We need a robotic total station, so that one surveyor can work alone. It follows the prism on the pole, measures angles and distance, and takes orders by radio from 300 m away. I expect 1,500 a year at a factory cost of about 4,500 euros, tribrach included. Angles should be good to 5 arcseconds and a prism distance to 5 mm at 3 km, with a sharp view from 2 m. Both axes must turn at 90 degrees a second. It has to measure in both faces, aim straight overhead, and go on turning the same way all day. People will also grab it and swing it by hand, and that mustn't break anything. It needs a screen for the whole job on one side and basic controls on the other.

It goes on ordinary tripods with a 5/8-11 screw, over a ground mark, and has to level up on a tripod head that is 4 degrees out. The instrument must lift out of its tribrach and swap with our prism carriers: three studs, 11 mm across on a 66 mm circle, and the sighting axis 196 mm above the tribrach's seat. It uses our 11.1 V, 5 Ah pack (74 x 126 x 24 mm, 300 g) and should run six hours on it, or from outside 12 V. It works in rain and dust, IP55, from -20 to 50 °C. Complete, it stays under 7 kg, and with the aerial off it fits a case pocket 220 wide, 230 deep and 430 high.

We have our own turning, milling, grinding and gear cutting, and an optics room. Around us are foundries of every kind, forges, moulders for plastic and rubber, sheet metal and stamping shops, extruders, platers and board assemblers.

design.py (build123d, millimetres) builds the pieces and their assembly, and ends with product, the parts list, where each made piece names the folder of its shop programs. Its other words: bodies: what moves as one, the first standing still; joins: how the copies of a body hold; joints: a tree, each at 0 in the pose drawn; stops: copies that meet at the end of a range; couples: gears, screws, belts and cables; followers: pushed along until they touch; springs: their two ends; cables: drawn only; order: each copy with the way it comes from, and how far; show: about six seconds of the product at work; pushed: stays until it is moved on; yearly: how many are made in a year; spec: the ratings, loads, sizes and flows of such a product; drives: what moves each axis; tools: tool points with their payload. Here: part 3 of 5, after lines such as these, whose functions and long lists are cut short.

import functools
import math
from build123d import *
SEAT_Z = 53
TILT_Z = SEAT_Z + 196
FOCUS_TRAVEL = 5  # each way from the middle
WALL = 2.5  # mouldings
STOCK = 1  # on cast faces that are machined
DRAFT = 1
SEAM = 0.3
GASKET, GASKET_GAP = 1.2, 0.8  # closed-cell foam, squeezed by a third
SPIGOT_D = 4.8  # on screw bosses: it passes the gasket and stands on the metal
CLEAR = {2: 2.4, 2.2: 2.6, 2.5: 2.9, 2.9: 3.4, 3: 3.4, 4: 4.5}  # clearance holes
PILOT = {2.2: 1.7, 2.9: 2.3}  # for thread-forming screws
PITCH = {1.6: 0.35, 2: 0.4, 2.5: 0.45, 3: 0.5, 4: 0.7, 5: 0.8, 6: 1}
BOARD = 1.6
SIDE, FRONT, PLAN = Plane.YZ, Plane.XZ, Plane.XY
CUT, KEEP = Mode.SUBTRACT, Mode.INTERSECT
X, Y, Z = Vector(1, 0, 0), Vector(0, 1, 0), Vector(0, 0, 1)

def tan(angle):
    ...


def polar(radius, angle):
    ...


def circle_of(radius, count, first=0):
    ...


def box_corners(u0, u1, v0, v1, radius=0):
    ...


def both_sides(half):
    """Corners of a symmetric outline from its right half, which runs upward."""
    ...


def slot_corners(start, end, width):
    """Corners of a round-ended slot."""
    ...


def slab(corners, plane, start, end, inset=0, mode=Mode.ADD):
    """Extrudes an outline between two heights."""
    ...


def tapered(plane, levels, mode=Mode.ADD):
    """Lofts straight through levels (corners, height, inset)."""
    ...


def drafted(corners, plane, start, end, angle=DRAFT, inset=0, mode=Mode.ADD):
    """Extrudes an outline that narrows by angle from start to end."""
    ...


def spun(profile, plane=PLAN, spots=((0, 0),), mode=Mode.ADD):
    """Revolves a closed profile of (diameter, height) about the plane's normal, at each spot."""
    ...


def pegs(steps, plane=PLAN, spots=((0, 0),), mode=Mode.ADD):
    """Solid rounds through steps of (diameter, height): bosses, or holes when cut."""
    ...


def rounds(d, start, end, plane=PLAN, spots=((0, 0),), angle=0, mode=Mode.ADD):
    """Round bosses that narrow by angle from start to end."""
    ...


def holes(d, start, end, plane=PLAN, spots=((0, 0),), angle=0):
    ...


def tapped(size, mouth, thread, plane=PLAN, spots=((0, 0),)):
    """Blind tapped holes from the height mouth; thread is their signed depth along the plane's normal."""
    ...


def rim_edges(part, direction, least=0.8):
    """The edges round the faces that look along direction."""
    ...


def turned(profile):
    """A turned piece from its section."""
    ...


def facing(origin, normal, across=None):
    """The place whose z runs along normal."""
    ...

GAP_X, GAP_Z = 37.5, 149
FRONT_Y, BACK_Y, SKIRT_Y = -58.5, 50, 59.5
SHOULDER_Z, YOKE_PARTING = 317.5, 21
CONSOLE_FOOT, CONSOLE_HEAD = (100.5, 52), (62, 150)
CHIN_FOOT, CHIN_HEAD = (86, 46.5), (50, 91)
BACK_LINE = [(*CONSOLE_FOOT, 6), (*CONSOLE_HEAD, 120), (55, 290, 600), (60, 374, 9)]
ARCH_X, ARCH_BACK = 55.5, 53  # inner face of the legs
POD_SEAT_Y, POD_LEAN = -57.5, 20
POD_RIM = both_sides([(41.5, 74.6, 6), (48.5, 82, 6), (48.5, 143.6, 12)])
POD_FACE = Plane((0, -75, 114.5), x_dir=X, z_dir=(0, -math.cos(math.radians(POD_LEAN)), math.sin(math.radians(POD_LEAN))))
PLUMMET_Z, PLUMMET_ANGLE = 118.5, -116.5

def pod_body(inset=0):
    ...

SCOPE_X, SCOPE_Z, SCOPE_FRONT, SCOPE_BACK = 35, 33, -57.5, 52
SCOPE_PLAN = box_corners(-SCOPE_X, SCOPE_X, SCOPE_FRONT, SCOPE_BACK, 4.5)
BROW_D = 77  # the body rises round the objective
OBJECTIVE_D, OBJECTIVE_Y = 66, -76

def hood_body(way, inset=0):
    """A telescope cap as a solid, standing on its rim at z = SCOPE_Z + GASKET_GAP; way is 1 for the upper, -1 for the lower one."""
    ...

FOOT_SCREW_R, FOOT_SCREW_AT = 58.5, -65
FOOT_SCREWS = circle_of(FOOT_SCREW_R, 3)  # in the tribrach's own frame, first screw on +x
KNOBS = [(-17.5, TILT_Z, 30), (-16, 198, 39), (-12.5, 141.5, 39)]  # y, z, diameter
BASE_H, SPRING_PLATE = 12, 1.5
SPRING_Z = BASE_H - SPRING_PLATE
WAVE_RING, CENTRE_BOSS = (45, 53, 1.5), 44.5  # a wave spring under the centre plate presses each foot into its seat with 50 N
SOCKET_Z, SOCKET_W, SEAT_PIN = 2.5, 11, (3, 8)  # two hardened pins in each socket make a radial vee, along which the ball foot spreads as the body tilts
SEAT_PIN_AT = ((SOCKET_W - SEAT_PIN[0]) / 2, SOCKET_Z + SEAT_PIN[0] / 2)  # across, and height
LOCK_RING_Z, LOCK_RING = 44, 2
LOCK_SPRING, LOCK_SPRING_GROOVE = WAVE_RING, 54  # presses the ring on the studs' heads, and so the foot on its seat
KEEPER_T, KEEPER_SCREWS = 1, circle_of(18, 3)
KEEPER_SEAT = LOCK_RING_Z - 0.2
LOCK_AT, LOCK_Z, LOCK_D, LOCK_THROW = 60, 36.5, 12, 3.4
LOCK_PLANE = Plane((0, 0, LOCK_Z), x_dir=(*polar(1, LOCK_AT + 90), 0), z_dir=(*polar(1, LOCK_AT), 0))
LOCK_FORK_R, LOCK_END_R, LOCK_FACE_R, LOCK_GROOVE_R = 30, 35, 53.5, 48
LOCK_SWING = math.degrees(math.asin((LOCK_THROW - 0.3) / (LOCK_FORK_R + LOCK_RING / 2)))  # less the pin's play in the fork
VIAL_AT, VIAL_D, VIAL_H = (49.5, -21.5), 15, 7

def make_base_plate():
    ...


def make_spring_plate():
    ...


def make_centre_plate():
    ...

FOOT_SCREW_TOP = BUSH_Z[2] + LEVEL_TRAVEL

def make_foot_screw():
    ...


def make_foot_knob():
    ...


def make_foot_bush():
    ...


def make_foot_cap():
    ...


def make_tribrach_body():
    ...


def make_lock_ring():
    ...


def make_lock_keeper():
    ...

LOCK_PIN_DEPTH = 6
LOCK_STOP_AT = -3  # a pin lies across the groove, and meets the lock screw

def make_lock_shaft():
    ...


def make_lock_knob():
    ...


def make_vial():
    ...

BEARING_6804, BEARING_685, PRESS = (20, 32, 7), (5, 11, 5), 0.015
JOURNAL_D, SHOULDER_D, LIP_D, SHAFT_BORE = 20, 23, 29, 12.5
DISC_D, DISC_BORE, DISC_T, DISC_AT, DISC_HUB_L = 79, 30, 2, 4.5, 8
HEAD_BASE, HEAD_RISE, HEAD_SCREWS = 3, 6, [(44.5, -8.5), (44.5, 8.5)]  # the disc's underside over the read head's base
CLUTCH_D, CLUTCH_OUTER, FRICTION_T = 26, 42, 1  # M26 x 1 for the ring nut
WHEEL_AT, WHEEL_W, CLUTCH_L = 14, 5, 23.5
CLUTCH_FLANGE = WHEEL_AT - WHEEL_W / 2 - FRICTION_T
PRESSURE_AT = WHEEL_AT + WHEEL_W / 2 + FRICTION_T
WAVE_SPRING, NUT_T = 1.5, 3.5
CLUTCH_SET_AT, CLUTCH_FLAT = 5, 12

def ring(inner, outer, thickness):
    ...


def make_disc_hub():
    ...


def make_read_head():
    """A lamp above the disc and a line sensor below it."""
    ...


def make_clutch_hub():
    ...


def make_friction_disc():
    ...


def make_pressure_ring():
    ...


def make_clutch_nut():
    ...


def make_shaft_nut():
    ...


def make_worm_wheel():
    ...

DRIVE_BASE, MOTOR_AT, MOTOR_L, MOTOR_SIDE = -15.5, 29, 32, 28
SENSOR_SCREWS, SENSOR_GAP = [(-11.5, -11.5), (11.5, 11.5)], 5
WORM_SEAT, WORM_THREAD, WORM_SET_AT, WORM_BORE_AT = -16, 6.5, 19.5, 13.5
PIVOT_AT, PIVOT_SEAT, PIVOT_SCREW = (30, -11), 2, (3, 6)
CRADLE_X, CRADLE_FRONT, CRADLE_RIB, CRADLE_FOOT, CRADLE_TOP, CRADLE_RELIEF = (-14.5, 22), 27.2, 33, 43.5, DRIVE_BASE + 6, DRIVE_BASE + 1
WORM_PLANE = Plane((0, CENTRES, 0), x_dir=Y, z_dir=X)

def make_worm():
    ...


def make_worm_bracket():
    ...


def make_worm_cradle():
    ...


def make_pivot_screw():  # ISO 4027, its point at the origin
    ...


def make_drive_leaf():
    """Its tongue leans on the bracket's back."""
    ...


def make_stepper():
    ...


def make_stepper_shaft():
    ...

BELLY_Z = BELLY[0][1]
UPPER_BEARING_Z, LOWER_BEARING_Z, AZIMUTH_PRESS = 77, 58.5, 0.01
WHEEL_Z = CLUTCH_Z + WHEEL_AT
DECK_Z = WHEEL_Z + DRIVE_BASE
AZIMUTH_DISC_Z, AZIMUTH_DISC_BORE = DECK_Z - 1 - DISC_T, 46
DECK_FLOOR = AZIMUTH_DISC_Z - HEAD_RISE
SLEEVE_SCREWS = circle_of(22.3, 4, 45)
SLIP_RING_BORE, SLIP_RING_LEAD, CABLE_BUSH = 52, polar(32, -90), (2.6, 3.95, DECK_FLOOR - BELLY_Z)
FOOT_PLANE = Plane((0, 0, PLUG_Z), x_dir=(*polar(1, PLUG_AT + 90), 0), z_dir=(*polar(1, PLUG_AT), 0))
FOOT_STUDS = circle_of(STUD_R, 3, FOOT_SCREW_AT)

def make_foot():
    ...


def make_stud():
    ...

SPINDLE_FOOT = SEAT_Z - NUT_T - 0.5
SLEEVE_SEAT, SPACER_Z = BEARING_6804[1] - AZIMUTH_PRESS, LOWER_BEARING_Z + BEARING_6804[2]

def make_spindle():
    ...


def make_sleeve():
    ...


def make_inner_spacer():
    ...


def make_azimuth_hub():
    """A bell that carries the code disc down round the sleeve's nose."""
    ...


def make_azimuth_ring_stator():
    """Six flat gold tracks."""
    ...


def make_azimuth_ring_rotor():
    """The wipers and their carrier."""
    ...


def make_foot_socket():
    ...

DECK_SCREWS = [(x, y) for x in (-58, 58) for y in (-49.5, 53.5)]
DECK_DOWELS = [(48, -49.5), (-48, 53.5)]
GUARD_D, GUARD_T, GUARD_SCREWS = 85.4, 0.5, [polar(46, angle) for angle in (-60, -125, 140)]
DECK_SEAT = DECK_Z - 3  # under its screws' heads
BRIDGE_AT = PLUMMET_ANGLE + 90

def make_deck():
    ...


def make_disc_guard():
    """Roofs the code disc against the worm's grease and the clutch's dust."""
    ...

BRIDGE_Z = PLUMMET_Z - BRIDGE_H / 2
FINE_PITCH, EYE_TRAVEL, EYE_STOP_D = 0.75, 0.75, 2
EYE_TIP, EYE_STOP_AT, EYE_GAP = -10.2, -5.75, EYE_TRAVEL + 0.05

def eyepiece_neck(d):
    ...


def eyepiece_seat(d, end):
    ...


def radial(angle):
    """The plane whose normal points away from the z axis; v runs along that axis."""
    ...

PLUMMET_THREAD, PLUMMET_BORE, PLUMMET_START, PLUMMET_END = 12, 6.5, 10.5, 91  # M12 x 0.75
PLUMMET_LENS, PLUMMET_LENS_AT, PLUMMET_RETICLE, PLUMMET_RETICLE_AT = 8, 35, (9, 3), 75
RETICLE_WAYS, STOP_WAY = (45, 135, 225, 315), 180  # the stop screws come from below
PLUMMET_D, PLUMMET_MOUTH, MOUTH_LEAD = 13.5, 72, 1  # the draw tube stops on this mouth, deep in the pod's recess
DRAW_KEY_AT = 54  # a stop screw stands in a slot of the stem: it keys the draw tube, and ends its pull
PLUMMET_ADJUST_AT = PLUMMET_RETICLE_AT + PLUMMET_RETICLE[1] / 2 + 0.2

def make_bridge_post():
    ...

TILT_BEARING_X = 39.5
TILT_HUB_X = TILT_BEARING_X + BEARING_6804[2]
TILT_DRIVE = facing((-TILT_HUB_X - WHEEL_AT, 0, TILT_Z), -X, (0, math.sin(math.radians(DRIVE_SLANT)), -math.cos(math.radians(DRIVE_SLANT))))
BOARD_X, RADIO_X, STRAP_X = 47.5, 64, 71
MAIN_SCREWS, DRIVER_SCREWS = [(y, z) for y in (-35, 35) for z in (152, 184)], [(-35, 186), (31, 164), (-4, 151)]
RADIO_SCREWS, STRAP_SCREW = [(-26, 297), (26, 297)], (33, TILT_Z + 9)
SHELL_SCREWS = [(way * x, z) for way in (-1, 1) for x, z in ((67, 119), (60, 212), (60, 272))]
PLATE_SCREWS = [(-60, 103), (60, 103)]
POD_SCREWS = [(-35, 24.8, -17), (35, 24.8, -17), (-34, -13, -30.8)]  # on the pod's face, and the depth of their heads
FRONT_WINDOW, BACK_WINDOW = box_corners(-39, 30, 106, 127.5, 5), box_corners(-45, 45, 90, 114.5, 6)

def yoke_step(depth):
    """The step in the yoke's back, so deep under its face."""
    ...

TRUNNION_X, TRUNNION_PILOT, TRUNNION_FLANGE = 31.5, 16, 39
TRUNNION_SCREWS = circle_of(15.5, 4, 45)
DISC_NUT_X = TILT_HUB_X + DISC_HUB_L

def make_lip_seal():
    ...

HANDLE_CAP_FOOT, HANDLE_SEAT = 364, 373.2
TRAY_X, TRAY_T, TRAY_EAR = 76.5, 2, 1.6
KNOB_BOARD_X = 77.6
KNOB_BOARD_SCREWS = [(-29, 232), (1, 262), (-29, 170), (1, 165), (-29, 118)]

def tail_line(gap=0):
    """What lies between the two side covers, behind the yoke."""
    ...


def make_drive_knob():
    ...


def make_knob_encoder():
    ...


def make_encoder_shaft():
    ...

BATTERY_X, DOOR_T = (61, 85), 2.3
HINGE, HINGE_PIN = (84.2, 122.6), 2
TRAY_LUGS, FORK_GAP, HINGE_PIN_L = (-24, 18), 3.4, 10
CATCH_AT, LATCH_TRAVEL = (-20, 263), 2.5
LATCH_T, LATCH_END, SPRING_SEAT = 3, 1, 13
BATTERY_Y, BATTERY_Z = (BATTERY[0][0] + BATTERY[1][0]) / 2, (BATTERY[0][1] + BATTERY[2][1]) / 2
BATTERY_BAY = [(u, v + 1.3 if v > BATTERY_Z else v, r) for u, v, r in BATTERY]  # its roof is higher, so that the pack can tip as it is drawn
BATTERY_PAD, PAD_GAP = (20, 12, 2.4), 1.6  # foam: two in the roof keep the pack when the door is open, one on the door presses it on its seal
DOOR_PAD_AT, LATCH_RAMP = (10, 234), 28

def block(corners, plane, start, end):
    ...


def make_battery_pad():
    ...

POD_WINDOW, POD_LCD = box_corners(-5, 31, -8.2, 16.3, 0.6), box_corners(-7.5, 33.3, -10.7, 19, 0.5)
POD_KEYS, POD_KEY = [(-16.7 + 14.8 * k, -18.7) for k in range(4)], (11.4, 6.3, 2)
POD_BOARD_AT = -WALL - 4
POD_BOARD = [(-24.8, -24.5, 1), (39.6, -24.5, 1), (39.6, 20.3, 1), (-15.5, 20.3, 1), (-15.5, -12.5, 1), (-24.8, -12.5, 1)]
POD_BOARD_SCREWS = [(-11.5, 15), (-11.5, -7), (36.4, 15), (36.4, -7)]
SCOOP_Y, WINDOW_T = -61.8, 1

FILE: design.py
def scoop(grow=0):
    """The recess round the plummet's eyepiece."""
    floor = box_corners(-70, -21.5, PLUMMET_Z - 9.5, PLUMMET_Z + 9.3, 9)
    mouth = box_corners(-72, -20, PLUMMET_Z - 11.5, PLUMMET_Z + 19, 11)
    return tapered(FRONT, [(floor, -SCOOP_Y - grow, -grow), (mouth, 84, -grow)], CUT)


def key_corners(at, size, grow=0):
    (u, v), (width, height, radius) = at, size
    return box_corners(u - width / 2 - grow, u + width / 2 + grow, v - height / 2 - grow, v + height / 2 + grow, radius + grow)


@functools.cache
def pod_room(inset):
    with BuildPart() as room:
        add(pod_body(inset))
        scoop(inset)
    return room.part


def make_front_pod():
    centre = POD_FACE.to_local_coords(Vector(SCOOP_Y * tan(-90 - PLUMMET_ANGLE) + 0.5, SCOOP_Y + 1.2, PLUMMET_Z))
    with BuildPart() as piece:
        add(pod_room(0))
        add(pod_room(WALL), mode=CUT)
        slab(box_corners(-60, 60, 60, 160), FRONT, 30, -POD_SEAT_Y, mode=CUT)
        for u, v, seat in POD_SCREWS:
            rounds(6.2, -1.5, seat + 3, POD_FACE, [(u, v)], 0.6)
        slab(box_corners(-60, 60, 60, 160), FRONT, 30, -POD_SEAT_Y - GASKET_GAP, mode=CUT)  # the bosses stand on the yoke
        for u, v, seat in POD_SCREWS:
            holes(PILOT[2.9] + 0.2, seat, min(seat + 17, -WALL), POD_FACE, [(u, v)], 0.55)
        rounds(4.4, -1.5, POD_BOARD_AT, POD_FACE, POD_BOARD_SCREWS, 1)
        holes(PILOT[2.2] + 0.08, POD_BOARD_AT - 1, -1, POD_FACE, POD_BOARD_SCREWS, 0.55)
        slab(POD_WINDOW, POD_FACE, 1, -WALL - 1, mode=CUT)
        for at in POD_KEYS:
            slab(key_corners(at, POD_KEY, SEAM), POD_FACE, 1, -WALL - 1, mode=CUT)
        slab(key_corners((centre.X, centre.Y), (17.4, 15.6, 7.4)), POD_FACE, centre.Z - 6, centre.Z + 6, mode=CUT)
    return piece.part


def make_pod_window():
    return block(POD_LCD, PLAN, 0, WINDOW_T)


def frame_gasket(corners, outer, inner):
    """A band between two insets of an outline."""
    with BuildPart() as piece:
        slab(corners, PLAN, 0, GASKET, outer)
        slab(corners, PLAN, -1, 2, inner, CUT)
    return piece.part


def make_pod_gasket():
    """Set back from the pod's edge, and so from the stub of its gate."""
    return frame_gasket(POD_RIM, 0.6, 3.2)


PLUMMET_GASKET_Y = SCOOP_Y + WALL + GASKET
PLUMMET_GASKET_X = (PLUMMET_GASKET_Y - GASKET / 2) * tan(-90 - PLUMMET_ANGLE)


def make_plummet_gasket():
    """Hugs the plummet's tube where it slants through the pod."""
    with BuildPart() as piece:
        slab(box_corners(-14, 10.1, -11.5, 11.5, 11), PLAN, 0, GASKET)
        slab(box_corners(-7.1, 7.1, -6.2, 6.2, 6.15), PLAN, -1, 2, mode=CUT)
    return piece.part


def key_mat(sheet, keys, size, under, proud, web):
    """Each key hangs in a thin web, with a plunger over its switch; the board presses the bead round the edge against the panel."""
    with BuildPart() as piece:
        slab(sheet, PLAN, 0, under + 0.55)
        slab(sheet, PLAN, under, under + 1, 0.8, CUT)
        for at in keys:
            tapered(PLAN, [(key_corners(at, size), under, 0), (key_corners(at, size), under + WALL + proud - 0.5, 0.1), (key_corners(at, size), under + WALL + proud, 0.6)])
            drafted(key_corners(at, size, web), PLAN, 0, under - 0.6, 1, mode=CUT)
        rounds(3.4, under - 0.6, 2.05, PLAN, keys, 5)
    return piece.part


def make_pod_keys():
    return key_mat(box_corners(-24.6, 35.6, -24, -13.4, 2), POD_KEYS, POD_KEY, -WALL - POD_BOARD_AT, 1.2, 1)


def board(corners, screws, d):
    with BuildPart() as piece:
        slab(corners, PLAN, 0, BOARD)
        holes(d, -1, 3, PLAN, screws)
    return piece.part


def make_display_board():
    return board(POD_BOARD, POD_BOARD_SCREWS, 2.4)


CONSOLE_LEAN = math.atan2(CONSOLE_FOOT[0] - CONSOLE_HEAD[0], CONSOLE_HEAD[1] - CONSOLE_FOOT[1])
CONSOLE = Plane((0, CONSOLE_FOOT[0] - 42.5 * math.tan(CONSOLE_LEAN), CONSOLE_FOOT[1] + 42.5), x_dir=-X, z_dir=(0, math.cos(CONSOLE_LEAN), math.sin(CONSOLE_LEAN)))
BEZEL, BEZEL_H = box_corners(-63.5, 63.5, -38, 38, 6), BOARD + 4 + WALL
CONSOLE_SCREWS = [(u, v) for u in (-57, 57) for v in (-31, 31)]
CONSOLE_BOARD = box_corners(-60.5, 60.5, -35, 35, 3.5)
TOUCHSCREEN, CONSOLE_WINDOW = box_corners(-53.5, 23.4, -32, 32, 0.5), box_corners(-50, 20, -26.5, 26.5, 1)
CONSOLE_KEYS, CONSOLE_KEY = [(31.5 + 11 * i, 10.5 * k - 21) for i in range(3) for k in range(5)], (8.6, 7.4, 1.5)
COMPUTER = box_corners(-43, -17, -2, 18, 0.5)  # under the board, in the duct
SHELL_WINDOW = both_sides([(44, 144, 6), (44, 319, 4), (58.5, 319, 4), (58.5, 351, 6)])
SHELL_FOOT, SHELL_FLOOR = (94.6, 49.8), 1.8
SHELL_TOP = HANDLE_CAP_FOOT - 2 * SEAM  # the seam has room for the stub of its gate
DUCT_Y, DUCT_WALL = SKIRT_Y + GASKET_GAP, 1.8  # joins the console's room to the yoke's, through its back window


def yoke_back(gap):
    """All that lies in front of the yoke's and the handle's back."""
    return [(20, 20, 0), (SHELL_FOOT[0], 20, 0), (SHELL_FOOT[0], 54, 0), (SKIRT_Y + gap, 90, 0), *yoke_step(-gap), (BACK_Y + gap, SHOULDER_Z - 1, 0), (ARCH_BACK + gap, SHOULDER_Z - 1, 0), (ARCH_BACK + gap, 380, 0), (20, 380, 0)]


@functools.cache
def shell_body(inset=0):
    """What lies under the rear shell's face."""
    with BuildPart() as body:
        slab([(30, 25.6, 0), *BACK_LINE[:3], (60.6, 385, 0), (30, 385, 0)], SIDE, -80 - inset, 80 + inset, inset)
    return body.part


def shell_seat(z):
    """Where a screw's boss stands on the yoke."""
    return BACK_Y if z > GAP_Z else SKIRT_Y


def make_rear_shell():
    with BuildPart() as piece:
        add(shell_body())
        add(shell_body(WALL), mode=CUT)
        with BuildPart():
            drafted(SHELL_WINDOW, FRONT, -45, -70, -0.8, -2)
            add(shell_body(WALL / 2), mode=KEEP)
        fillet(piece.edges(Select.NEW), WALL / 2)
        slab(yoke_back(SEAM), SIDE, -90, 90, mode=CUT)
        for x, z in SHELL_SCREWS:
            with BuildPart():
                rounds(8.6, -shell_seat(z), -80, FRONT, [(x, z)], -0.8)
                add(shell_body(WALL / 2), mode=KEEP)
            pegs([(CLEAR[3], -45), (CLEAR[3], -shell_seat(z) - SHELL_FLOOR), (6, -shell_seat(z) - SHELL_FLOOR), (6.5, -82)], FRONT, [(x, z)], CUT)
        drafted(SHELL_WINDOW, FRONT, -45, -70, -0.8, mode=CUT)
        slab([(u, min(v, SHELL_TOP), r) for u, v, r in tail_line(SEAM)], FRONT, -40, -110, mode=KEEP)
        with BuildPart():
            drafted(BACK_WINDOW, FRONT, -DUCT_Y, -100, -0.6, -1 - DUCT_WALL)
            add(shell_body(WALL / 2), mode=KEEP)
        fillet(piece.edges(Select.NEW), WALL / 2)
        drafted(BACK_WINDOW, FRONT, -SKIRT_Y, -100, -0.6, -1, CUT)
        holes(3.6, -60, -110, FRONT, [tuple(CONSOLE.from_local_coords((*spot, -WALL / 2)))[::2] for spot in CONSOLE_SCREWS])
    return piece.part


def make_duct_gasket():
    return frame_gasket(BACK_WINDOW, -4, 0)


def make_bezel_gasket():
    return frame_gasket(BEZEL, -0.2, 2.9)


def make_console_bezel():
    with BuildPart() as piece:
        drafted(BEZEL, PLAN, GASKET_GAP, BEZEL_H, 3)
        fillet(rim_edges(piece.part, Z), 2)
        drafted(BEZEL, PLAN, -0.1, BEZEL_H - WALL, 3, 2.2, CUT)
        rounds(5.6, BEZEL_H - 1, BOARD, PLAN, CONSOLE_SCREWS, 1)
        holes(PILOT[2.2], 0, BEZEL_H - 1, PLAN, CONSOLE_SCREWS)
        slab(CONSOLE_WINDOW, PLAN, 3, 10, mode=CUT)
        for at in CONSOLE_KEYS:
            slab(key_corners(at, CONSOLE_KEY, SEAM), PLAN, 3, 10, mode=CUT)
    return piece.part


def make_console_keys():
    return key_mat(box_corners(25.5, 59.5, -26.5, 26.5, 2), CONSOLE_KEYS, CONSOLE_KEY, 4, 1.2, 0.7)


def make_console_board():
    return board(CONSOLE_BOARD, CONSOLE_SCREWS, 2.4)


CHIN_WAY = Vector(0, CHIN_HEAD[0] - CHIN_FOOT[0], CHIN_HEAD[1] - CHIN_FOOT[1]).normalized()
CHIN = Plane((0, *CHIN_FOOT), x_dir=X, z_dir=X.cross(CHIN_WAY))  # v runs up its slope, its normal down and forward
CHIN_SCREWS = [(-65.5, 19.5), (65.5, 19.5)]
PLATE_T, PLATE_BEND, PLATE_FOOT, PLATE_TOP = 1.5, 3, 13, 108
PLATE_KNEE = (CHIN_FOOT[0] - SKIRT_Y - PLATE_T) / -CHIN_WAY.Y  # along the slope, on the plate's inner face
CHIN_SIDE, CHIN_L = Plane(CHIN.origin, x_dir=CHIN.y_dir, z_dir=X), 27
CHIN_TOE = tuple(CHIN_SIDE.to_local_coords(Vector(0, SHELL_FOOT[0] - 0.4, SHELL_FOOT[1] - 0.1)))[:2]


def make_console_chin():
    v, n = CHIN_TOE
    section = [(v, n, 0), (v + WALL, n + 0.8, 0), (2, -WALL, 2.5), (CHIN_L, -WALL, 0), (CHIN_L, 0, 0), (0, 0, 5)]
    with BuildPart() as piece:
        slab(section, CHIN_SIDE, -75, 75)
        slab(tail_line(SEAM), FRONT, -40, -110, mode=KEEP)
        rounds(6, -1, -8.5, CHIN, CHIN_SCREWS, 1)
        holes(PILOT[2.9], 1, -9, CHIN, CHIN_SCREWS)
    return piece.part


PLATE_HALF, PLATE_CORNER, PLATE_NOTCH = 69.5, 4, box_corners(-51, 51, 85, 120, 4)

def make_console_plate():
    """The bright plate under the console, which hangs on the yoke's back."""
    at = lambda v, n: tuple(CHIN.from_local_coords((0, v, n)))[1:]
    knee = at(PLATE_KNEE, 0)
    outer_knee = (SKIRT_Y, knee[1] - PLATE_T * math.tan(math.acos(CHIN_WAY.Z) / 2))
    section = [(*at(PLATE_FOOT, PLATE_T), 0), (*at(PLATE_FOOT, 0), 0), (*knee, PLATE_BEND), (SKIRT_Y + PLATE_T, PLATE_TOP, 0), (SKIRT_Y, PLATE_TOP, 0), (*outer_knee, PLATE_BEND + PLATE_T)]
    with BuildPart() as piece:
        slab(section, SIDE, -PLATE_HALF, PLATE_HALF)
        fillet(piece.edges().filter_by(Axis((0, 0, 0), CHIN.z_dir)), PLATE_CORNER)
        slab(PLATE_NOTCH, FRONT, -50, -70, mode=CUT)
        holes(CLEAR[3], -50, -70, FRONT, PLATE_SCREWS)
        holes(CLEAR[2.9], -1, 3, CHIN, CHIN_SCREWS)
    return piece.part


# ---------------------------------------------------------------- telescope (its origin lies on the tilt axis)
SCOPE_ROOM = box_corners(-30.5, 30.5, -48.5, 45.5, 3)
HOOD_SCREWS, HOOD_SEAT = [(x, y) for x in (-27, 27) for y in (-50.5, 45.5)], 57.3
SHELF_X, SHELF_Y, SHELF_Z = 24, 22.5, 23
SHELF_SCREWS = [(x, y) for x in (-27.3, 27.3) for y in (-18, 18)]
CELL_D, CELL_SET_Y, FOCUS_SEAT_D = 56, -52.3, 44
BROW_X, BROW_T = 16, 2.4
FOCUS_SCREWS = circle_of(25.5, 3, 90)
STANDOFF = 10


def brow(start, end, grow=0):
    """The arch above and below the objective, along the front."""
    rise = BROW_D / 2 - SCOPE_Z
    hump = both_sides([(23.5, SCOPE_Z - 3, 0), (0, SCOPE_Z + rise + 3.3, 29)])
    return slab(hump, FRONT, start, end, -grow)


@functools.cache
def brow_notch():
    """The hoods' room for the brow."""
    with BuildPart() as notch:
        brow(62, 50, 0.5)
        drafted(box_corners(-40, 40, -70, SCOPE_FRONT + BROW_T + 0.4), PLAN, SCOPE_Z - 4, 44, 1.2, mode=KEEP)
    return notch.part


@functools.cache
def scope_casting():
    top, bulge = SCOPE_Z + STOCK, SCOPE_Z * tan(DRAFT)
    with BuildPart() as half:
        drafted(SCOPE_PLAN, PLAN, 0, 42, DRAFT, -bulge)
        with BuildPart(mode=CUT):
            slab(box_corners(-40, 40, -62, 60), PLAN, top, 43)
            with BuildPart(mode=CUT):
                brow(62, 50)
                drafted(box_corners(-40, 40, -70, SCOPE_FRONT + BROW_T), PLAN, top - 1, 43, 3, mode=KEEP)
        with BuildPart(mode=CUT):
            drafted(SCOPE_ROOM, PLAN, 43, 0, 1.5, -0.8)
            for x, y in HOOD_SCREWS:
                drafted(box_corners(*sorted((x - math.copysign(4.5, x), 2 * x)), *sorted((y - math.copysign(4.5, y), 2 * y)), 4.5), PLAN, 0, 44, 1.5, mode=CUT)
            for way in (-1, 1):
                drafted(box_corners(*sorted((way * SHELF_X, way * 40)), -SHELF_Y, SHELF_Y, 2), PLAN, 0, SHELF_Z + STOCK, 1.5, -0.5, CUT)
    with BuildPart() as piece:
        add(half.part)
        add(half.part.mirror(Plane.XY))
    return piece.part


def make_telescope_body():
    with BuildPart() as piece:
        add(scope_casting())
        for way in (-1, 1):
            with BuildPart(mode=CUT):
                slab(box_corners(-40, 40, -62, 60), PLAN, way * SCOPE_Z, way * (SCOPE_Z + 1.5))
                slab(box_corners(-BROW_X, BROW_X, -63, SCOPE_FRONT + BROW_T), PLAN, way * SCOPE_Z, way * (SCOPE_Z + 1.5), mode=CUT)
            slab(box_corners(-30.3, 30.3, -SHELF_Y - 1, SHELF_Y + 1), PLAN, way * SHELF_Z, way * (SHELF_Z + 2), mode=CUT)
            tapped(2.5, way * SCOPE_Z, -way * 7.5, PLAN, HOOD_SCREWS)
            tapped(2.5, way * SHELF_Z, -way * 7.5, PLAN, SHELF_SCREWS)
            holes(3, 0, way * 34, PLAN, [(0, CELL_SET_Y)])
            pegs([(TRUNNION_PILOT, way * 20), (TRUNNION_PILOT, way * TRUNNION_X), (TRUNNION_FLANGE + 1, way * TRUNNION_X), (TRUNNION_FLANGE + 1, way * 40)], SIDE, mode=CUT)
            holes(3, way * 20, way * 33, SIDE, TRUNNION_SCREWS)
        pegs([(CELL_D, 44), (CELL_D, -SCOPE_FRONT), (OBJECTIVE_D + 1, -SCOPE_FRONT), (OBJECTIVE_D + 1, 62)], FRONT, mode=CUT)
        pegs([(FOCUS_SEAT_D, -40), (FOCUS_SEAT_D, -SCOPE_BACK), (60, -SCOPE_BACK), (60, -56)], FRONT, mode=CUT)
        holes(2.5, -43, -55, FRONT, FOCUS_SCREWS)
    return piece.part


HOOD_WALL = 2.2
SIGHT_AT = {1: (9, 67.4), -1: (-1, 78)}  # y of each sight, and the height of its pad
SIGHT_SCREWS = [(-8.3, 0), (8.3, 0)]
GUIDE_Z, GUIDE_D = 54.5, 9


def hood(way):
    y, pad = SIGHT_AT[way]
    rim = SCOPE_Z + GASKET_GAP
    ears = [(u, y + v) for u, v in SIGHT_SCREWS]
    niche = both_sides([(0, 43.5, 50), (17.5, 48, 3), (19.5, 70, 0)])  # round the guide light
    leaning = Plane((0, SCOPE_FRONT + 0.9, 0), x_dir=X, z_dir=(0, -1, tan(0.7)))
    seat = key_corners((0, y), (24.7, 28.7, 7.8))
    with BuildPart() as piece:
        add(hood_body(way))
        drafted(seat, PLAN, pad, pad - 5, -5)
        if way < 0:
            tapered(leaning, [(niche, 0, 0), (niche, 2.6, -0.8)], CUT)
        with BuildPart(mode=CUT):
            add(hood_body(way, HOOD_WALL))
            drafted(box_corners(-20.5, 20.5, -70, SCOPE_FRONT + 4), PLAN, rim - 3, 70, -0.6, mode=CUT)
            if way < 0:
                for u, v in HOOD_SCREWS[::2]:
                    drafted(box_corners(u - 2.7, u + 2.7, -70, v), PLAN, rim - 3, 70, -0.6, mode=CUT)
            holes(6.6, rim - 3, 80, PLAN, HOOD_SCREWS, -0.6)
            holes(4.6, pad - 6.5, 85, PLAN, ears, -1)
        rounds(SPIGOT_D, rim, SCOPE_Z, PLAN, HOOD_SCREWS, 2)
        drafted(seat, PLAN, pad, pad - 1.8, -5)
        drafted(seat, PLAN, pad, pad + 5, -5, mode=CUT)
        holes(PILOT[2.2], pad + 1, pad - 5.5, PLAN, ears)
        pegs([(CLEAR[2.5] + 0.25, rim - 1), (CLEAR[2.5] - 0.25, HOOD_SEAT), (4.9, HOOD_SEAT), (5.35, 80)], PLAN, HOOD_SCREWS, CUT)
        add(brow_notch(), mode=CUT)
        if way < 0:
            pegs([(GUIDE_D, 50), (GUIDE_D, -SCOPE_FRONT - 2.4), (GUIDE_D + 5, -SCOPE_FRONT + 0.1)], FRONT, [(0, GUIDE_Z)], CUT)
    return piece.part


def make_upper_hood():
    return hood(1)


def make_lower_hood():
    return hood(-1)


def make_hood_gasket():
    rim = [(-SCOPE_X, SCOPE_FRONT, 4.5), (-17, SCOPE_FRONT, 0), (-17, SCOPE_FRONT + BROW_T + 0.3, 0), (17, SCOPE_FRONT + BROW_T + 0.3, 0), (17, SCOPE_FRONT, 0), *SCOPE_PLAN[1:]]
    room = both_sides([(18, -50, 2), (31, -39, 2), (31, 33.5, 2), (17.5, 47, 2)])
    with BuildPart() as piece:
        slab(rim, PLAN, 0, GASKET)
        slab(room, PLAN, -1, 2, mode=CUT)
        holes(SPIGOT_D + 0.2, -1, 2, PLAN, HOOD_SCREWS)
    return piece.part


SIGHT_L, SIGHT_H, SIGHT_BASE, SIGHT_AXIS, SIGHT_BORE = 28, 9.2, 1.8, 5, 5


def make_sight():
    with BuildPart() as piece:
        drafted(key_corners((0, 0), (23, SIGHT_L - 1, 7)), PLAN, 0, SIGHT_BASE, 5)
        drafted(key_corners((0, 0), (8.6, SIGHT_L, 1.6)), PLAN, 0, SIGHT_H, 2)
        fillet(piece.faces().sort_by(Axis.Z)[-1].edges(), 1)
        holes(SIGHT_BORE + 0.5, 15, -15, FRONT, [(0, SIGHT_AXIS)], 0.55)
        holes(CLEAR[2.2], -1, 3, PLAN, SIGHT_SCREWS)
    return piece.part


def make_sight_lens():
    with BuildPart() as piece:
        rounds(SIGHT_BORE + 0.4, 13.6, -13.6, angle=0.55)
    return piece.part


LENS_D, LENS_SEAT, LENS_T = 52, 61, 9  # aperture 50; heights run forward from the tilt axis
RETAINER_THREAD, RETAINER_L = 54, 3.5  # M54 x 0.75
CELL_THROAT = 47  # the light has narrowed to 44 here, and the wall bears the cell screws
OBJECTIVE_CELL = [(CELL_THROAT, 49), (CELL_D - 1.03, 49), (CELL_D - 0.03, 49.5), (CELL_D - 0.03, -SCOPE_FRONT), (OBJECTIVE_D - 4, -SCOPE_FRONT), (OBJECTIVE_D - 4, 60), (OBJECTIVE_D, 60), (OBJECTIVE_D - 1, -OBJECTIVE_Y - 1), (OBJECTIVE_D - 3, -OBJECTIVE_Y),
                  (60, -OBJECTIVE_Y), (59, -OBJECTIVE_Y - 0.5), (59, 74), (RETAINER_THREAD, 74), (RETAINER_THREAD, 69), (53.2, 69), (53.2, 67.3), (LENS_D + 0.05, 67.3), (LENS_D + 0.05, LENS_SEAT), (50, LENS_SEAT),
                  (50, 59), (CELL_THROAT, 55)]
RETAINER = [(50, 0), (RETAINER_THREAD - 1, 0), (RETAINER_THREAD, 0.5), (RETAINER_THREAD, RETAINER_L), (51, RETAINER_L)]
RETAINER_SLOT = (1, 1)


CELL_KEY = (3.1, 1)  # the upper cell screw enters this hole, and clocks the beam mirror


def make_objective_cell():
    with BuildPart() as piece:
        spun(OBJECTIVE_CELL)
        holes(CELL_KEY[0], CELL_D / 2 - CELL_KEY[1], CELL_D, radial(90), [(0, -CELL_SET_Y)])
    return piece.part


def make_lens_retainer():
    with BuildPart() as piece:
        spun(RETAINER)
        slab(box_corners(-30, 30, -RETAINER_SLOT[0] / 2, RETAINER_SLOT[0] / 2), PLAN, RETAINER_L - RETAINER_SLOT[1], 5, mode=CUT)
    return piece.part


BENCH_T, SPLITTER, SPLITTER_Y, LASER_Y = 4, 24, -2, -39
BENCH_PLAN = both_sides([(12, -47.5, 3), (12, -22, 5.2), (30, -22, 2), (30, 22, 2)])
PEDESTAL = box_corners(-11, 11, SPLITTER_Y - 11, SPLITTER_Y + 11, 2)
PEDESTAL_H = SHELF_Z - SPLITTER / 2
# Laser and receiver are set on the cross-hair with the objective in place, and then locked with lacquer.
LASER_D, LASER_FLANGE, LASER_SCREWS = 12, (1.2, 3.2), circle_of(9.5, 3, 90)  # three screws tilt its flange on an O-ring, by up to 2 degrees
UNIT_H, FLANGE_T = 8, 2


def make_optical_bench():
    with BuildPart() as piece:
        slab(BENCH_PLAN, PLAN, -BENCH_T, 0)
        slab(PEDESTAL, PLAN, 0, PEDESTAL_H)
        holes(CLEAR[2.5], -5, 1, PLAN, SHELF_SCREWS)
        holes(LASER_D + 0.6, -5, 1, PLAN, [(0, LASER_Y)])
        holes(2.5, -5, 1, PLAN, [(u, LASER_Y + v) for u, v in LASER_SCREWS])
    return piece.part


SHIELD_T, RECEIVER, CAMERA = 2, (10, LASER_Y), (14, SPLITTER_Y)  # diameter and y
RECEIVER_SHIFT, RECEIVER_SCREWS = 0.7, [(-10, 0), (10, 0)]  # it slides so far each way under two washers


def make_shield_plate():
    with BuildPart() as piece:
        slab(both_sides([(10, -47.5, 5), (30, -22, 2), (30, 22, 2)]), PLAN, 0, SHIELD_T)
        holes(CLEAR[2.5], -1, 3, PLAN, SHELF_SCREWS)
        for (d, y), play in ((RECEIVER, 2 * RECEIVER_SHIFT), (CAMERA, 0.2)):
            holes(d + play, -1, 3, PLAN, [(0, y)])
        holes(2.5, -1, 3, PLAN, [(u, LASER_Y + v) for u, v in RECEIVER_SCREWS])
    return piece.part


def make_camera():
    d = CAMERA[0]
    with BuildPart() as piece:
        pegs([(d, -10), (d, 0), (d + 4, 0), (d + 4, 1.5), (d, 1.5), (d, UNIT_H)])
    return piece.part


def make_laser():
    with BuildPart() as piece:
        rounds(LASER_D, -9, UNIT_H)
        rounds(16, *LASER_FLANGE)
        rounds(6, *LASER_FLANGE, PLAN, LASER_SCREWS)
        holes(CLEAR[2.5], 0, 4, PLAN, LASER_SCREWS)
    return piece.part


def make_receiver():
    with BuildPart() as piece:
        rounds(RECEIVER[0], -6.5, UNIT_H)
        slab(box_corners(-13.5, 13.5, -6.5, 6.5, 5), PLAN, 0, FLANGE_T)
        holes(2.5 + 2 * RECEIVER_SHIFT, -1, 3, PLAN, RECEIVER_SCREWS)
    return piece.part


def make_beam_mirror():
    """Its slant turns the laser, from below, out through the objective; the slant's back turns the echo, from the splitter, up to the receiver."""
    return block([(-LENS_SEAT, -4, 0), (LASER_Y + 4, -4, 0), (LASER_Y - 4, 4, 0), (-LENS_SEAT, 4, 0)], SIDE, -4, 4)


# The focus unit's heights run backward from the tilt axis.
FOCUS_Y, FOCUS_BORE, SLIDE_L, FOCUS_LENS = 29, 18, 24, 14
FOCUS_SCREW_R, FOCUS_MOTOR_D, FOCUS_MOTOR_Y = 16.2, 10, (42, 54)
FOCUS_SEAT, EYEPIECE_Y, EYEPIECE_THREAD = 54.5, 80, 22  # M22 x 0.75
GUIDE_Y = (11.5, 47.5)  # a spring plunger beds the slide on the two edges of its slot with 2 N, eight times its weight
RETICLE_MOUNT, RETICLE_ROOM, RETICLE_SCREW_Y = (20, 50, 67), 20.8, 62  # four screws collimate the cross-hair
FOCUS_TUBE = [(FOCUS_BORE + 0.6, GUIDE_Y[0]), (21, GUIDE_Y[0]), (22, GUIDE_Y[0] + 0.5), (22, 45), (FOCUS_SEAT_D - 1.03, 45), (FOCUS_SEAT_D - 0.03, 45.5), (FOCUS_SEAT_D - 0.03, SCOPE_BACK), (58, SCOPE_BACK), (58, 55.5),
              (44, 58), (30, 58), (30, EYEPIECE_Y), *eyepiece_seat(EYEPIECE_THREAD, EYEPIECE_Y), (EYEPIECE_THREAD - 0.8, RETICLE_MOUNT[2] - 1), (RETICLE_ROOM, RETICLE_MOUNT[2] - 1), (RETICLE_ROOM, RETICLE_MOUNT[1]),
              (12, RETICLE_MOUNT[1]), (12, GUIDE_Y[1]), (FOCUS_BORE, GUIDE_Y[1]), (FOCUS_BORE, GUIDE_Y[0] + 0.3)]
FOCUS_SLOT = slot_corners((0, GUIDE_Y[0] - 5), (0, FOCUS_Y + FOCUS_TRAVEL), 6)
SLIDE_D = FOCUS_BORE - 0.03
FOCUS_SLIDE = [(FOCUS_LENS + 0.05, 0), (SLIDE_D - 0.6, 0), (SLIDE_D, 0.3), (SLIDE_D, SLIDE_L - 0.3), (SLIDE_D - 0.6, SLIDE_L), (12, SLIDE_L), (12, 8), (FOCUS_LENS + 0.05, 8)]
FOCUS_ARM = [(2.6, 6.2), (3.02, 6.5), (3.02, 9), (5.95, 9), (5.95, 20), (5.35, 20.3)]
EYEPIECE = [(12.05, EYE_TIP), *eyepiece_neck(EYEPIECE_THREAD), (27, EYE_GAP), (29, EYE_GAP + 1), (29, 6.5), (26, 8.5), (18, 8.5), (7, 6), (7, 4.5), (12.05, 4.5)]


def make_focus_tube():
    with BuildPart() as piece:
        spun(FOCUS_TUBE)
        slab(FOCUS_SLOT, FRONT, 5, 13, mode=CUT)
        holes(FOCUS_MOTOR_D, 44, FOCUS_MOTOR_Y[1], PLAN, [(0, -FOCUS_SCREW_R)])
        pegs([(CLEAR[2.5], 50), (CLEAR[2.5], FOCUS_SEAT), (5, FOCUS_SEAT), (5, 60)], PLAN, flipped(FOCUS_SCREWS), CUT)
        holes(3, 5, 13, radial(90), [(0, FOCUS_Y)])
        for way in RETICLE_WAYS:
            holes(3, 8, 16, radial(way), [(0, RETICLE_SCREW_Y)])
        holes(EYE_STOP_D, 8, 16, radial(STOP_WAY + 90), [(0, EYEPIECE_Y + EYE_STOP_AT)])
    return piece.part


def make_slide_plunger():
    with BuildPart() as piece:
        with Locations((0, 0, 0.75)):
            Sphere(0.75)
        pegs([(2.3, 0.3), (3, 0.65), (3, 7.3)])
        slab(box_corners(-2, 2, -0.2, 0.2), PLAN, 6.6, 8, mode=CUT)
    return piece.part


def make_focus_slide():
    with BuildPart() as piece:
        spun(FOCUS_SLIDE)
        holes(3, 0, 10, FRONT, [(0, SLIDE_L / 2)])
    return piece.part


def make_focus_arm():
    with BuildPart() as piece:
        pegs(FOCUS_ARM)
        holes(3, -4, 4, FRONT, [(0, FOCUS_SCREW_R)])
    return piece.part


def make_focus_motor():
    with BuildPart() as piece:
        rounds(FOCUS_MOTOR_D - 0.05, *FOCUS_MOTOR_Y)
        holes(2.06, FOCUS_MOTOR_Y[0] - 1, FOCUS_MOTOR_Y[1] - 2)
    return piece.part


def make_focus_screw():
    with BuildPart() as piece:
        pegs([(3, 18), (3, FOCUS_MOTOR_Y[0] - 0.3), (2, FOCUS_MOTOR_Y[0] - 0.3), (2, FOCUS_MOTOR_Y[1] - 2.05)])
    return piece.part


def make_eyepiece():
    return turned(EYEPIECE)


# ---------------------------------------------------------------- boards (each in the frame of what it is screwed to)
MAIN_BOARD = box_corners(-40, 40, 133, 197, 2)
DRIVE_BOARD = [(-36, 133, 2), (40, 133, 2), (40, 192, 2), (10, 192, 2), (10, 169, 2), (-36, 169, 2)]
KNOB_BOARD = [(-15, 99, 1), (12, 100.2, 1), (17, 103, 1), (26, 112.5, 2), (33, 112.5, 2), (33, 266, 2), (-8, 266, 2), (-8, 112, 2), (-15, 108, 1)]
SENSOR_BOARD = box_corners(-14.5, 14.5, -14.5, 14.5, 1.5)
SCOPE_BOARD = both_sides([(30.3, -25, 3), (30.3, 23, 1.5), (11, 23, 1), (11, 38, 2)])  # open round the adjusting screws and the leads; all its sockets are on the outer side
NORTH, SOUTH, WEST = Y, -Y, -X
PLUG_H = 4.2
PLUGS = {  # where each socket's mouth is, and the way that it faces
    "main": {"display": (-29, 133, SOUTH), "foot": (-17.5, 133, SOUTH), "azimuth head 1": (-5, 133, SOUTH), "azimuth head 2": (7.5, 133, SOUTH), "compensator": (19.5, 133, SOUTH), "console": (31.5, 133, SOUTH),
             "drive": (-40, 168, WEST), "radio": (-29, 197, NORTH), "tilt head 1": (-17, 197, NORTH), "tilt head 2": (13, 197, NORTH), "battery": (27, 197, NORTH)},
    "drive": {"main": (29, 138.5, Z), "azimuth motor": (-28, 138, Z), "azimuth sensor": (-14, 138, Z), "tilt motor": (0, 164, Z), "tilt sensor": (-17, 164, Z), "knobs": (20.5, 187, Z), "telescope": (33, 176, Z)},
    "sensor": {"drive": (0, -14.5, SOUTH)}, "knob": {"drive": (15, 124, -Z)}, "display": {"main": (14, 6, -Z)}, "console": {"main": (-10, 12, -Z)},
    "distance": {"slip ring": (-17.5, 23, NORTH), "tracker": (17.5, 23, NORTH), "camera": (-5, -25, SOUTH), "receiver": (12, -25, SOUTH), "carrier": (-19, -19, Z)},
    "tracker": {"distance": (-17.5, 23, NORTH), "focus": (0, 38, NORTH), "laser": (0, -25, SOUTH), "guide light": (15, -18, Z)}}


def flipped(spots):
    """Spots on the left side, as seen from outside."""
    return [(-u, v) for u, v in spots]


def make_main_board():
    return board(MAIN_BOARD, MAIN_SCREWS, 2.7)


def make_drive_board():
    return board(DRIVE_BOARD, flipped(DRIVER_SCREWS), 2.7)


def make_knob_board():
    with BuildPart() as piece:
        add(board(KNOB_BOARD, flipped(KNOB_BOARD_SCREWS), 2.4))
        holes(2.2, -1, 3, PLAN, [(-y, z + way * 5.6) for y, z, _ in KNOBS for way in (-1, 1)])  # for the encoders' lugs
    return piece.part


def make_sensor_board():
    return board(SENSOR_BOARD, flipped(SENSOR_SCREWS), 2.7)


def make_distance_board():
    return board(SCOPE_BOARD, SHELF_SCREWS, 2.7)


def make_tracker_board():
    return board(SCOPE_BOARD, SHELF_SCREWS, 2.7)


# ---------------------------------------------------------------- standard parts
@functools.cache
def cap_screw(d, length):  # ISO 4762
    head, key = {2.5: (4.5, 2), 3: (5.5, 2.5), 4: (7, 3)}[d]
    return screw([(head, 0), (head, 0.9 * d), (0.9 * head, d)], d, length, key, 0.45 * d)


@functools.cache
def button_screw(d, length):  # ISO 7380
    return screw([(1.9 * d, 0), (1.9 * d, 0.08 * d), (1.72 * d, 0.22 * d), (0.85 * d, 0.55 * d)], d, length, {3: 2, 4: 2.5}[d], 0.15 * d)


@functools.cache
def pan_screw(d, length):  # ISO 7045, and thread-forming screws
    head, high = {2.2: (4.2, 1.8), 2.5: (5, 2.1), 2.9: (5.5, 2.4), 3: (5.6, 2.4)}[d]
    with BuildPart() as piece:
        pegs([(0.75 * d if d in PITCH else 0.2 * d, -length), (d, -length + (0.12 if d in PITCH else 0.8) * d), (d, 0), (head, 0), (head, 0.45 * high), (0.6 * head, high)])
        for plane in (PLAN, PLAN.rotated((0, 0, 90))):
            slab(box_corners(-0.25 * head, 0.25 * head, -0.3, 0.3), plane, 0.4 * high, high, mode=CUT)
    return piece.part


def screw(head, d, length, key, floor):
    with BuildPart() as piece:
        pegs([(0.76 * d, -length), (d, -length + 0.12 * d), (d, 0), *head])
        slab([(*spot, 0) for spot in circle_of(key / 3 ** 0.5, 6)], PLAN, floor, d, mode=CUT)
    return piece.part


@functools.cache
def set_screw(d, length):  # ISO 4026
    with BuildPart() as piece:
        pegs([(0.76 * d, -length), (d, -length + 0.12 * d), (d, 0)])
        slab([(*spot, 0) for spot in circle_of(d / 2 / 3 ** 0.5, 6)], PLAN, -d / 2, 0, mode=CUT)
    return piece.part


def dowel(d, length):  # ISO 2338 and ISO 8734
    with BuildPart() as piece:
        pegs([(0.8 * d, 0), (d, 0.1 * d), (d, length - 0.1 * d), (0.8 * d, length)])
    return piece.part


def hexagon(across, height, bore):
    with BuildPart() as piece:
        slab([(*spot, 0) for spot in circle_of(across / 3 ** 0.5, 6)], PLAN, 0, height)
        holes(bore, -1, height + 1)
    return piece.part


def make_standoff():
    with BuildPart() as piece:
        slab([(*spot, 0) for spot in circle_of(4.5 / 3 ** 0.5, 6, 30)], PLAN, 0, STANDOFF)
        rounds(2.5, -8, 0)
        holes(2.5, STANDOFF - 6, STANDOFF)
    return piece.part


def bearing_rings(size):
    """Inner and outer ring of a sealed ball bearing."""
    bore, outside, width = size
    split = bore + 0.317 * (outside - bore)
    return ring(bore, split, width), turned([(split + 0.05, 0.3), (outside - 0.25 * (outside - bore), 0.3), (outside - 0.25 * (outside - bore), 0), (outside, 0), (outside, width),
                                             (outside - 0.25 * (outside - bore), width), (outside - 0.25 * (outside - bore), width - 0.3), (split + 0.05, width - 0.3)])


def o_ring(bore, cord):
    with BuildPart() as piece:
        Torus((bore + cord) / 2, cord / 2)
    return piece.part


def rod(d, start, end):
    with BuildPart() as piece:
        rounds(d, start, end)
    return piece.part


# ---------------------------------------------------------------- places
OVER = Rot(180, 0, 0)
TRIBRACH = Rot(0, 0, FOOT_SCREW_AT)
LOCK = TRIBRACH * Location(LOCK_PLANE)
RIGHT_SIDE, LEFT_SIDE, FRONT_SIDE, BACK_SIDE = Location(SIDE), facing((0, 0, 0), -X, -Y), Location(FRONT), facing((0, 0, 0), Y, -X)
SCOPE = Pos(0, 0, TILT_Z)
RIGHT, LEFT = SCOPE * RIGHT_SIDE, SCOPE * LEFT_SIDE
DRIVES = [Pos(0, 0, WHEEL_Z), TILT_DRIVE]  # azimuth, tilt
CLUTCHES = [drive * Pos(0, 0, -WHEEL_AT) for drive in DRIVES]
WORMS = [drive * Location(WORM_PLANE) for drive in DRIVES]
MOTORS = [worm * Pos(0, 0, MOTOR_AT) * OVER for worm in WORMS]
SENSORS = [motor * Pos(0, 0, -MOTOR_L - SENSOR_GAP) * Rot(0, 180, 0) for motor in MOTORS]
TILT_HUB = RIGHT * Pos(0, 0, TILT_HUB_X)
DISCS = [Pos(0, 0, AZIMUTH_DISC_Z), TILT_HUB * Pos(0, 0, DISC_AT)]
READ_HEADS = [disc * Pos(0, 0, -HEAD_RISE) * Rot(0, 0, first + turn) for disc, first in zip(DISCS, (0, 90)) for turn in (0, 180)]
AZIMUTH_BEARINGS, TILT_BEARINGS = [Pos(0, 0, z) for z in (UPPER_BEARING_Z, LOWER_BEARING_Z)], [side * Pos(0, 0, TILT_BEARING_X) for side in (RIGHT, LEFT)]
PIVOTS = [drive * facing((end - way * PIVOT_SEAT / 2, *PIVOT_AT), X * way) for drive in DRIVES for end, way in zip(CRADLE_X[::-1], (1, -1))]
SEAT_PINS = [TRIBRACH * Rot(0, 0, 120 * k) * RIGHT_SIDE * Pos(way * SEAT_PIN_AT[0], SEAT_PIN_AT[1], FOOT_SCREW_R - SEAT_PIN[1] / 2) for k in range(3) for way in (-1, 1)]
WORM_BEARINGS = [worm * Pos(0, 0, WORM_SEAT - k * BEARING_685[2]) for worm in WORMS for k in (2, 1)]
STRAP = LEFT * Rot(0, 0, math.degrees(math.atan2(STRAP_SCREW[1] - TILT_Z, -STRAP_SCREW[0])))
BRIDGE = Rot(0, 0, BRIDGE_AT) * Pos(0, 0, BRIDGE_Z)
PLUMMET = facing((0, 0, PLUMMET_Z), (*polar(1, PLUMMET_ANGLE), 0), Z)
ENCODERS = [LEFT_SIDE * Pos(-y, z, KNOB_BOARD_X) for y, z, _ in KNOBS]
LATCH_SPRING = facing((TRAY_X + LATCH_T / 2, LATCH_END, CATCH_AT[1]), Y, X)
POD, DESK = Location(POD_FACE), Location(CONSOLE)
HOODS = [SCOPE, SCOPE * Rot(0, 180, 0)]  # upper, lower
SIGHTS = [place * Pos(0, *SIGHT_AT[way]) for place, way in zip(HOODS, (1, -1))]
DECKS = [HOODS[0] * Pos(0, 0, SHELF_Z + SHIELD_T), HOODS[1] * Pos(0, 0, SHELF_Z + BENCH_T)]  # what the standoffs stand on
OBJECTIVE, FOCUS = SCOPE * FRONT_SIDE, SCOPE * BACK_SIDE
LASER, RECEIVER_SEAT = DECKS[1] * Pos(0, LASER_Y), DECKS[0] * Pos(0, LASER_Y)
RETICLE_SCREWS = [FOCUS * Location(radial(way)) * Pos(0, RETICLE_SCREW_Y, RETICLE_MOUNT[0] / 2 + 4) for way in RETICLE_WAYS]
PLUMMET_SCREWS = [PLUMMET * Location(radial(way)) * Pos(0, PLUMMET_ADJUST_AT, PLUMMET_RETICLE[0] / 2 + 4) for way in RETICLE_WAYS]
EYE_STOPS = [frame * Location(radial(way)) * Pos(0, end + EYE_STOP_AT, d / 2 - 0.8 + 3) for frame, way, end, d in ((FOCUS, STOP_WAY + 90, EYEPIECE_Y, EYEPIECE_THREAD), (PLUMMET, STOP_WAY, PLUMMET_END, PLUMMET_THREAD))]
DRAW_KEY = PLUMMET * Location(radial(STOP_WAY)) * Pos(0, DRAW_KEY_AT, PLUMMET_D / 2 - 0.15)
BAY_ROOF = Pos(BATTERY_X[0] + 8.5, BATTERY_Y, BATTERY_BAY[2][1] + 0.55 - (90 - BATTERY_X[0] - 8.5) * tan(0.6)) * Rot(0, -0.6, 0) * OVER
BATTERY_PADS = [*(BAY_ROOF * Pos(0, way * 15) * Rot(0, 0, 90) for way in (-1, 1)), RIGHT_SIDE * Pos(*DOOR_PAD_AT, BATTERY_X[1] + PAD_GAP) * OVER]
FOCUS_STOP = FOCUS_Y - FOCUS_TRAVEL - FOCUS_ARM[3][0] / 2
BOARDS = {"main": RIGHT_SIDE * Pos(0, 0, BOARD_X), "drive": LEFT_SIDE * Pos(0, 0, BOARD_X), "knob": LEFT_SIDE * Pos(0, 0, KNOB_BOARD_X - BOARD), "display": POD * Pos(0, 0, POD_BOARD_AT - BOARD),
          "console": DESK, "distance": DECKS[0] * Pos(0, 0, STANDOFF), "tracker": DECKS[1] * Pos(0, 0, STANDOFF)}


def on(frame, spots, height, turn=Location()):
    """The places at spots of a frame; a screw there points down the frame's z, or up it when turned OVER."""
    return [frame * Pos(*spot, height) * turn for spot in spots]


def on_each(frames, spots, height, turn=Location()):
    return [place for frame in frames for place in on(frame, spots, height, turn)]


def on_sides(spots, height, turn=Location()):
    """Places at (y, z) on the right side, and then on the left."""
    return on(RIGHT_SIDE, spots, height, turn) + on(LEFT_SIDE, flipped(spots), height, turn)


if __name__ == "__main__":
    foot_screw, foot_knob, foot_bush, foot_cap, stud = make_foot_screw(), make_foot_knob(), make_foot_bush(), make_foot_cap(), make_stud()
    read_head, shaft_nut, lip_seal, battery_pad = make_read_head(), make_shaft_nut(), make_lip_seal(), make_battery_pad()
    cradle, pivot_screw, seat_pin, receiver_washer = make_worm_cradle(), make_pivot_screw(), dowel(*SEAT_PIN), ring(2.7, 6, 0.5)
    clutch_hub, friction_disc, wheel, pressure_ring, clutch_nut = make_clutch_hub(), make_friction_disc(), make_worm_wheel(), make_pressure_ring(), make_clutch_nut()
    worm, bracket, leaf, stepper, stepper_shaft, sensor_board = make_worm(), make_worm_bracket(), make_drive_leaf(), make_stepper(), make_stepper_shaft(), make_sensor_board()
    post, drive_knob, encoder, encoder_shaft = make_bridge_post(), make_drive_knob(), make_knob_encoder(), make_encoder_shaft()
    hood_gasket, sight, sight_lens, standoff = make_hood_gasket(), make_sight(), make_sight_lens(), make_standoff()
    (main_inner, main_outer), (worm_inner, worm_outer) = bearing_rings(BEARING_6804), bearing_rings(BEARING_685)
    wave_spring, magnet, sensor_spacer, worm_nut = ring(27, 35, WAVE_SPRING), rod(6, 0, 2.5), ring(2.7, 4.5, SENSOR_GAP), hexagon(7, 3.2, 4)
    stop_washer, guide_washer, deck_dowel, door_pin = ring(4.3, 9, 0.8), ring(3.2, 7, 0.5), dowel(3, 12), dowel(HINGE_PIN, HINGE_PIN_L)
    assembly = Compound(children=[
        TRIBRACH * make_base_plate(),  # Base plate-1
        TRIBRACH * Pos(0, 0, SPRING_Z) * make_spring_plate(),  # Spring plate-1
        TRIBRACH * make_centre_plate(),  # Centre plate-1
        Pos(0, 0, BASE_H) * ring(*WAVE_RING),  # Seat spring-1
        *[place * seat_pin for place in SEAT_PINS],  # Seat pin
        *[place * foot_screw for place in on(TRIBRACH, FOOT_SCREWS, 0)],  # Foot screw
        *[place * foot_knob for place in on(TRIBRACH, FOOT_SCREWS, 0)],  # Foot knob
        *[place * foot_bush for place in on(TRIBRACH, FOOT_SCREWS, 0)],  # Foot bush
        *[place * stop_washer for place in on(TRIBRACH, FOOT_SCREWS, FOOT_SCREW_TOP)],  # Stop washer
        *[place * button_screw(4, 6) for place in on(TRIBRACH, FOOT_SCREWS, FOOT_SCREW_TOP + 0.8)],  # Stop screw
        *[place * foot_cap for place in on(TRIBRACH, FOOT_SCREWS, SEAT_Z)],  # Foot cap
        TRIBRACH * make_tribrach_body(),  # Tribrach body-1
        TRIBRACH * Pos(*VIAL_AT, SEAT_Z - VIAL_H) * make_vial(),  # Vial-1
        TRIBRACH * Rot(0, 0, LOCK_AT + LOCK_SWING) * Pos(0, 0, LOCK_RING_Z) * make_lock_ring(),  # Lock ring-1
        Pos(0, 0, LOCK_RING_Z + LOCK_RING) * ring(*LOCK_SPRING),  # Lock spring-1
        TRIBRACH * Pos(0, 0, KEEPER_SEAT - KEEPER_T) * make_lock_keeper(),  # Lock keeper-1
        *[place * cap_screw(2.5, 5) for place in on(TRIBRACH, KEEPER_SCREWS, KEEPER_SEAT - KEEPER_T, OVER)],  # Keeper screw
        LOCK * make_lock_shaft(),  # Lock shaft-1
        LOCK * Pos(LOCK_THROW, 0, LOCK_END_R + LOCK_PIN_DEPTH - 12) * deck_dowel,  # Lock pin-1
        LOCK * Pos(LOCK_STOP_AT, 4, LOCK_GROOVE_R) * Rot(90, 0, 0) * dowel(2, 8),  # Lock stop-1

        LOCK * Pos(0, 0, LOCK_FACE_R + 0.7) * make_lock_knob(),  # Lock knob-1
        TRIBRACH * Pos(*polar(LOCK_GROOVE_R, LOCK_AT), LOCK_Z - 8.7) * OVER * set_screw(3, 4),  # Lock screw-1
        Location() * make_foot(),  # Foot-1
        *[place * stud for place in on(Location(), FOOT_STUDS, SEAT_Z)],  # Stud
        Location(FOOT_PLANE) * make_foot_socket(),  # Foot socket-1
        Location() * make_spindle(),  # Spindle-1
        Location() * rod(SHAFT_BORE - 0.1, SPINDLE_FOOT + 0.5, SPINDLE_FOOT + 2.5),  # Plummet window-1
        *[place * shaft_nut for place in (Pos(0, 0, SEAT_Z) * OVER, RIGHT * Pos(0, 0, DISC_NUT_X))],  # Shaft nut
        *[place * main_inner for place in AZIMUTH_BEARINGS],  # Azimuth bearing inner
        *[place * main_outer for place in AZIMUTH_BEARINGS],  # Azimuth bearing outer
        *[place * main_inner for place in TILT_BEARINGS],  # Axis bearing inner
        *[place * main_outer for place in TILT_BEARINGS],  # Axis bearing outer
        Pos(0, 0, SPACER_Z) * make_inner_spacer(),  # Inner spacer-1
        Location() * make_sleeve(),  # Sleeve-1
        Location() * make_azimuth_ring_rotor(),  # Azimuth slip ring rotor-1
        Location() * make_azimuth_ring_stator(),  # Azimuth slip ring stator-1
        Location() * make_deck(),  # Deck-1
        *[place * cap_screw(3, 8) for place in on(Location(), SLEEVE_SCREWS, DECK_FLOOR)],  # Sleeve screw
        Pos(*SLIP_RING_LEAD, BELLY_Z) * ring(*CABLE_BUSH),  # Cable bush-1
        *[place * cap_screw(4, 10) for place in on(Location(), DECK_SCREWS, DECK_SEAT, OVER)],  # Deck screw
        *[place * deck_dowel for place in on(Location(), DECK_DOWELS, DECK_Z - 7)],  # Deck dowel
        Location() * make_azimuth_hub(),  # Azimuth hub-1
        DISCS[0] * ring(AZIMUTH_DISC_BORE, DISC_D, DISC_T),  # Azimuth disc-1
        Pos(0, 0, DECK_Z) * make_disc_guard(),  # Disc guard-1
        *[place * cap_screw(2.5, 4) for place in on(Location(), GUARD_SCREWS, DECK_Z + GUARD_T)],  # Guard screw
        TILT_HUB * make_disc_hub(),  # Disc hub-1
        DISCS[1] * ring(DISC_BORE, DISC_D, DISC_T),  # Code disc-1
        *[place * read_head for place in READ_HEADS],  # Read head
        *[place * cap_screw(2.5, 6) for place in on_each(READ_HEADS, HEAD_SCREWS, HEAD_BASE)],  # Head screw
        *[place * clutch_hub for place in CLUTCHES],  # Clutch hub
        *[place * Pos(JOURNAL_D / 2 + 4, 0, CLUTCH_SET_AT) * RIGHT_SIDE * set_screw(3, 4) for place in CLUTCHES],  # Hub screw
        *[place * Pos(0, 0, z) * friction_disc for place in CLUTCHES for z in (CLUTCH_FLANGE, PRESSURE_AT - FRICTION_T)],  # Friction disc
        *[place * wheel for place in DRIVES],  # Worm wheel
        *[place * Pos(0, 0, PRESSURE_AT) * pressure_ring for place in CLUTCHES],  # Pressure ring
        CLUTCHES[0] * Pos(0, 0, PRESSURE_AT + FRICTION_T) * wave_spring,  # Azimuth wave spring-1
        CLUTCHES[1] * Pos(0, 0, PRESSURE_AT + FRICTION_T) * wave_spring,  # Tilt wave spring-1
        *[place * Pos(0, 0, CLUTCH_L - NUT_T) * clutch_nut for place in CLUTCHES],  # Clutch nut
        *[place * worm for place in WORMS],  # Worm
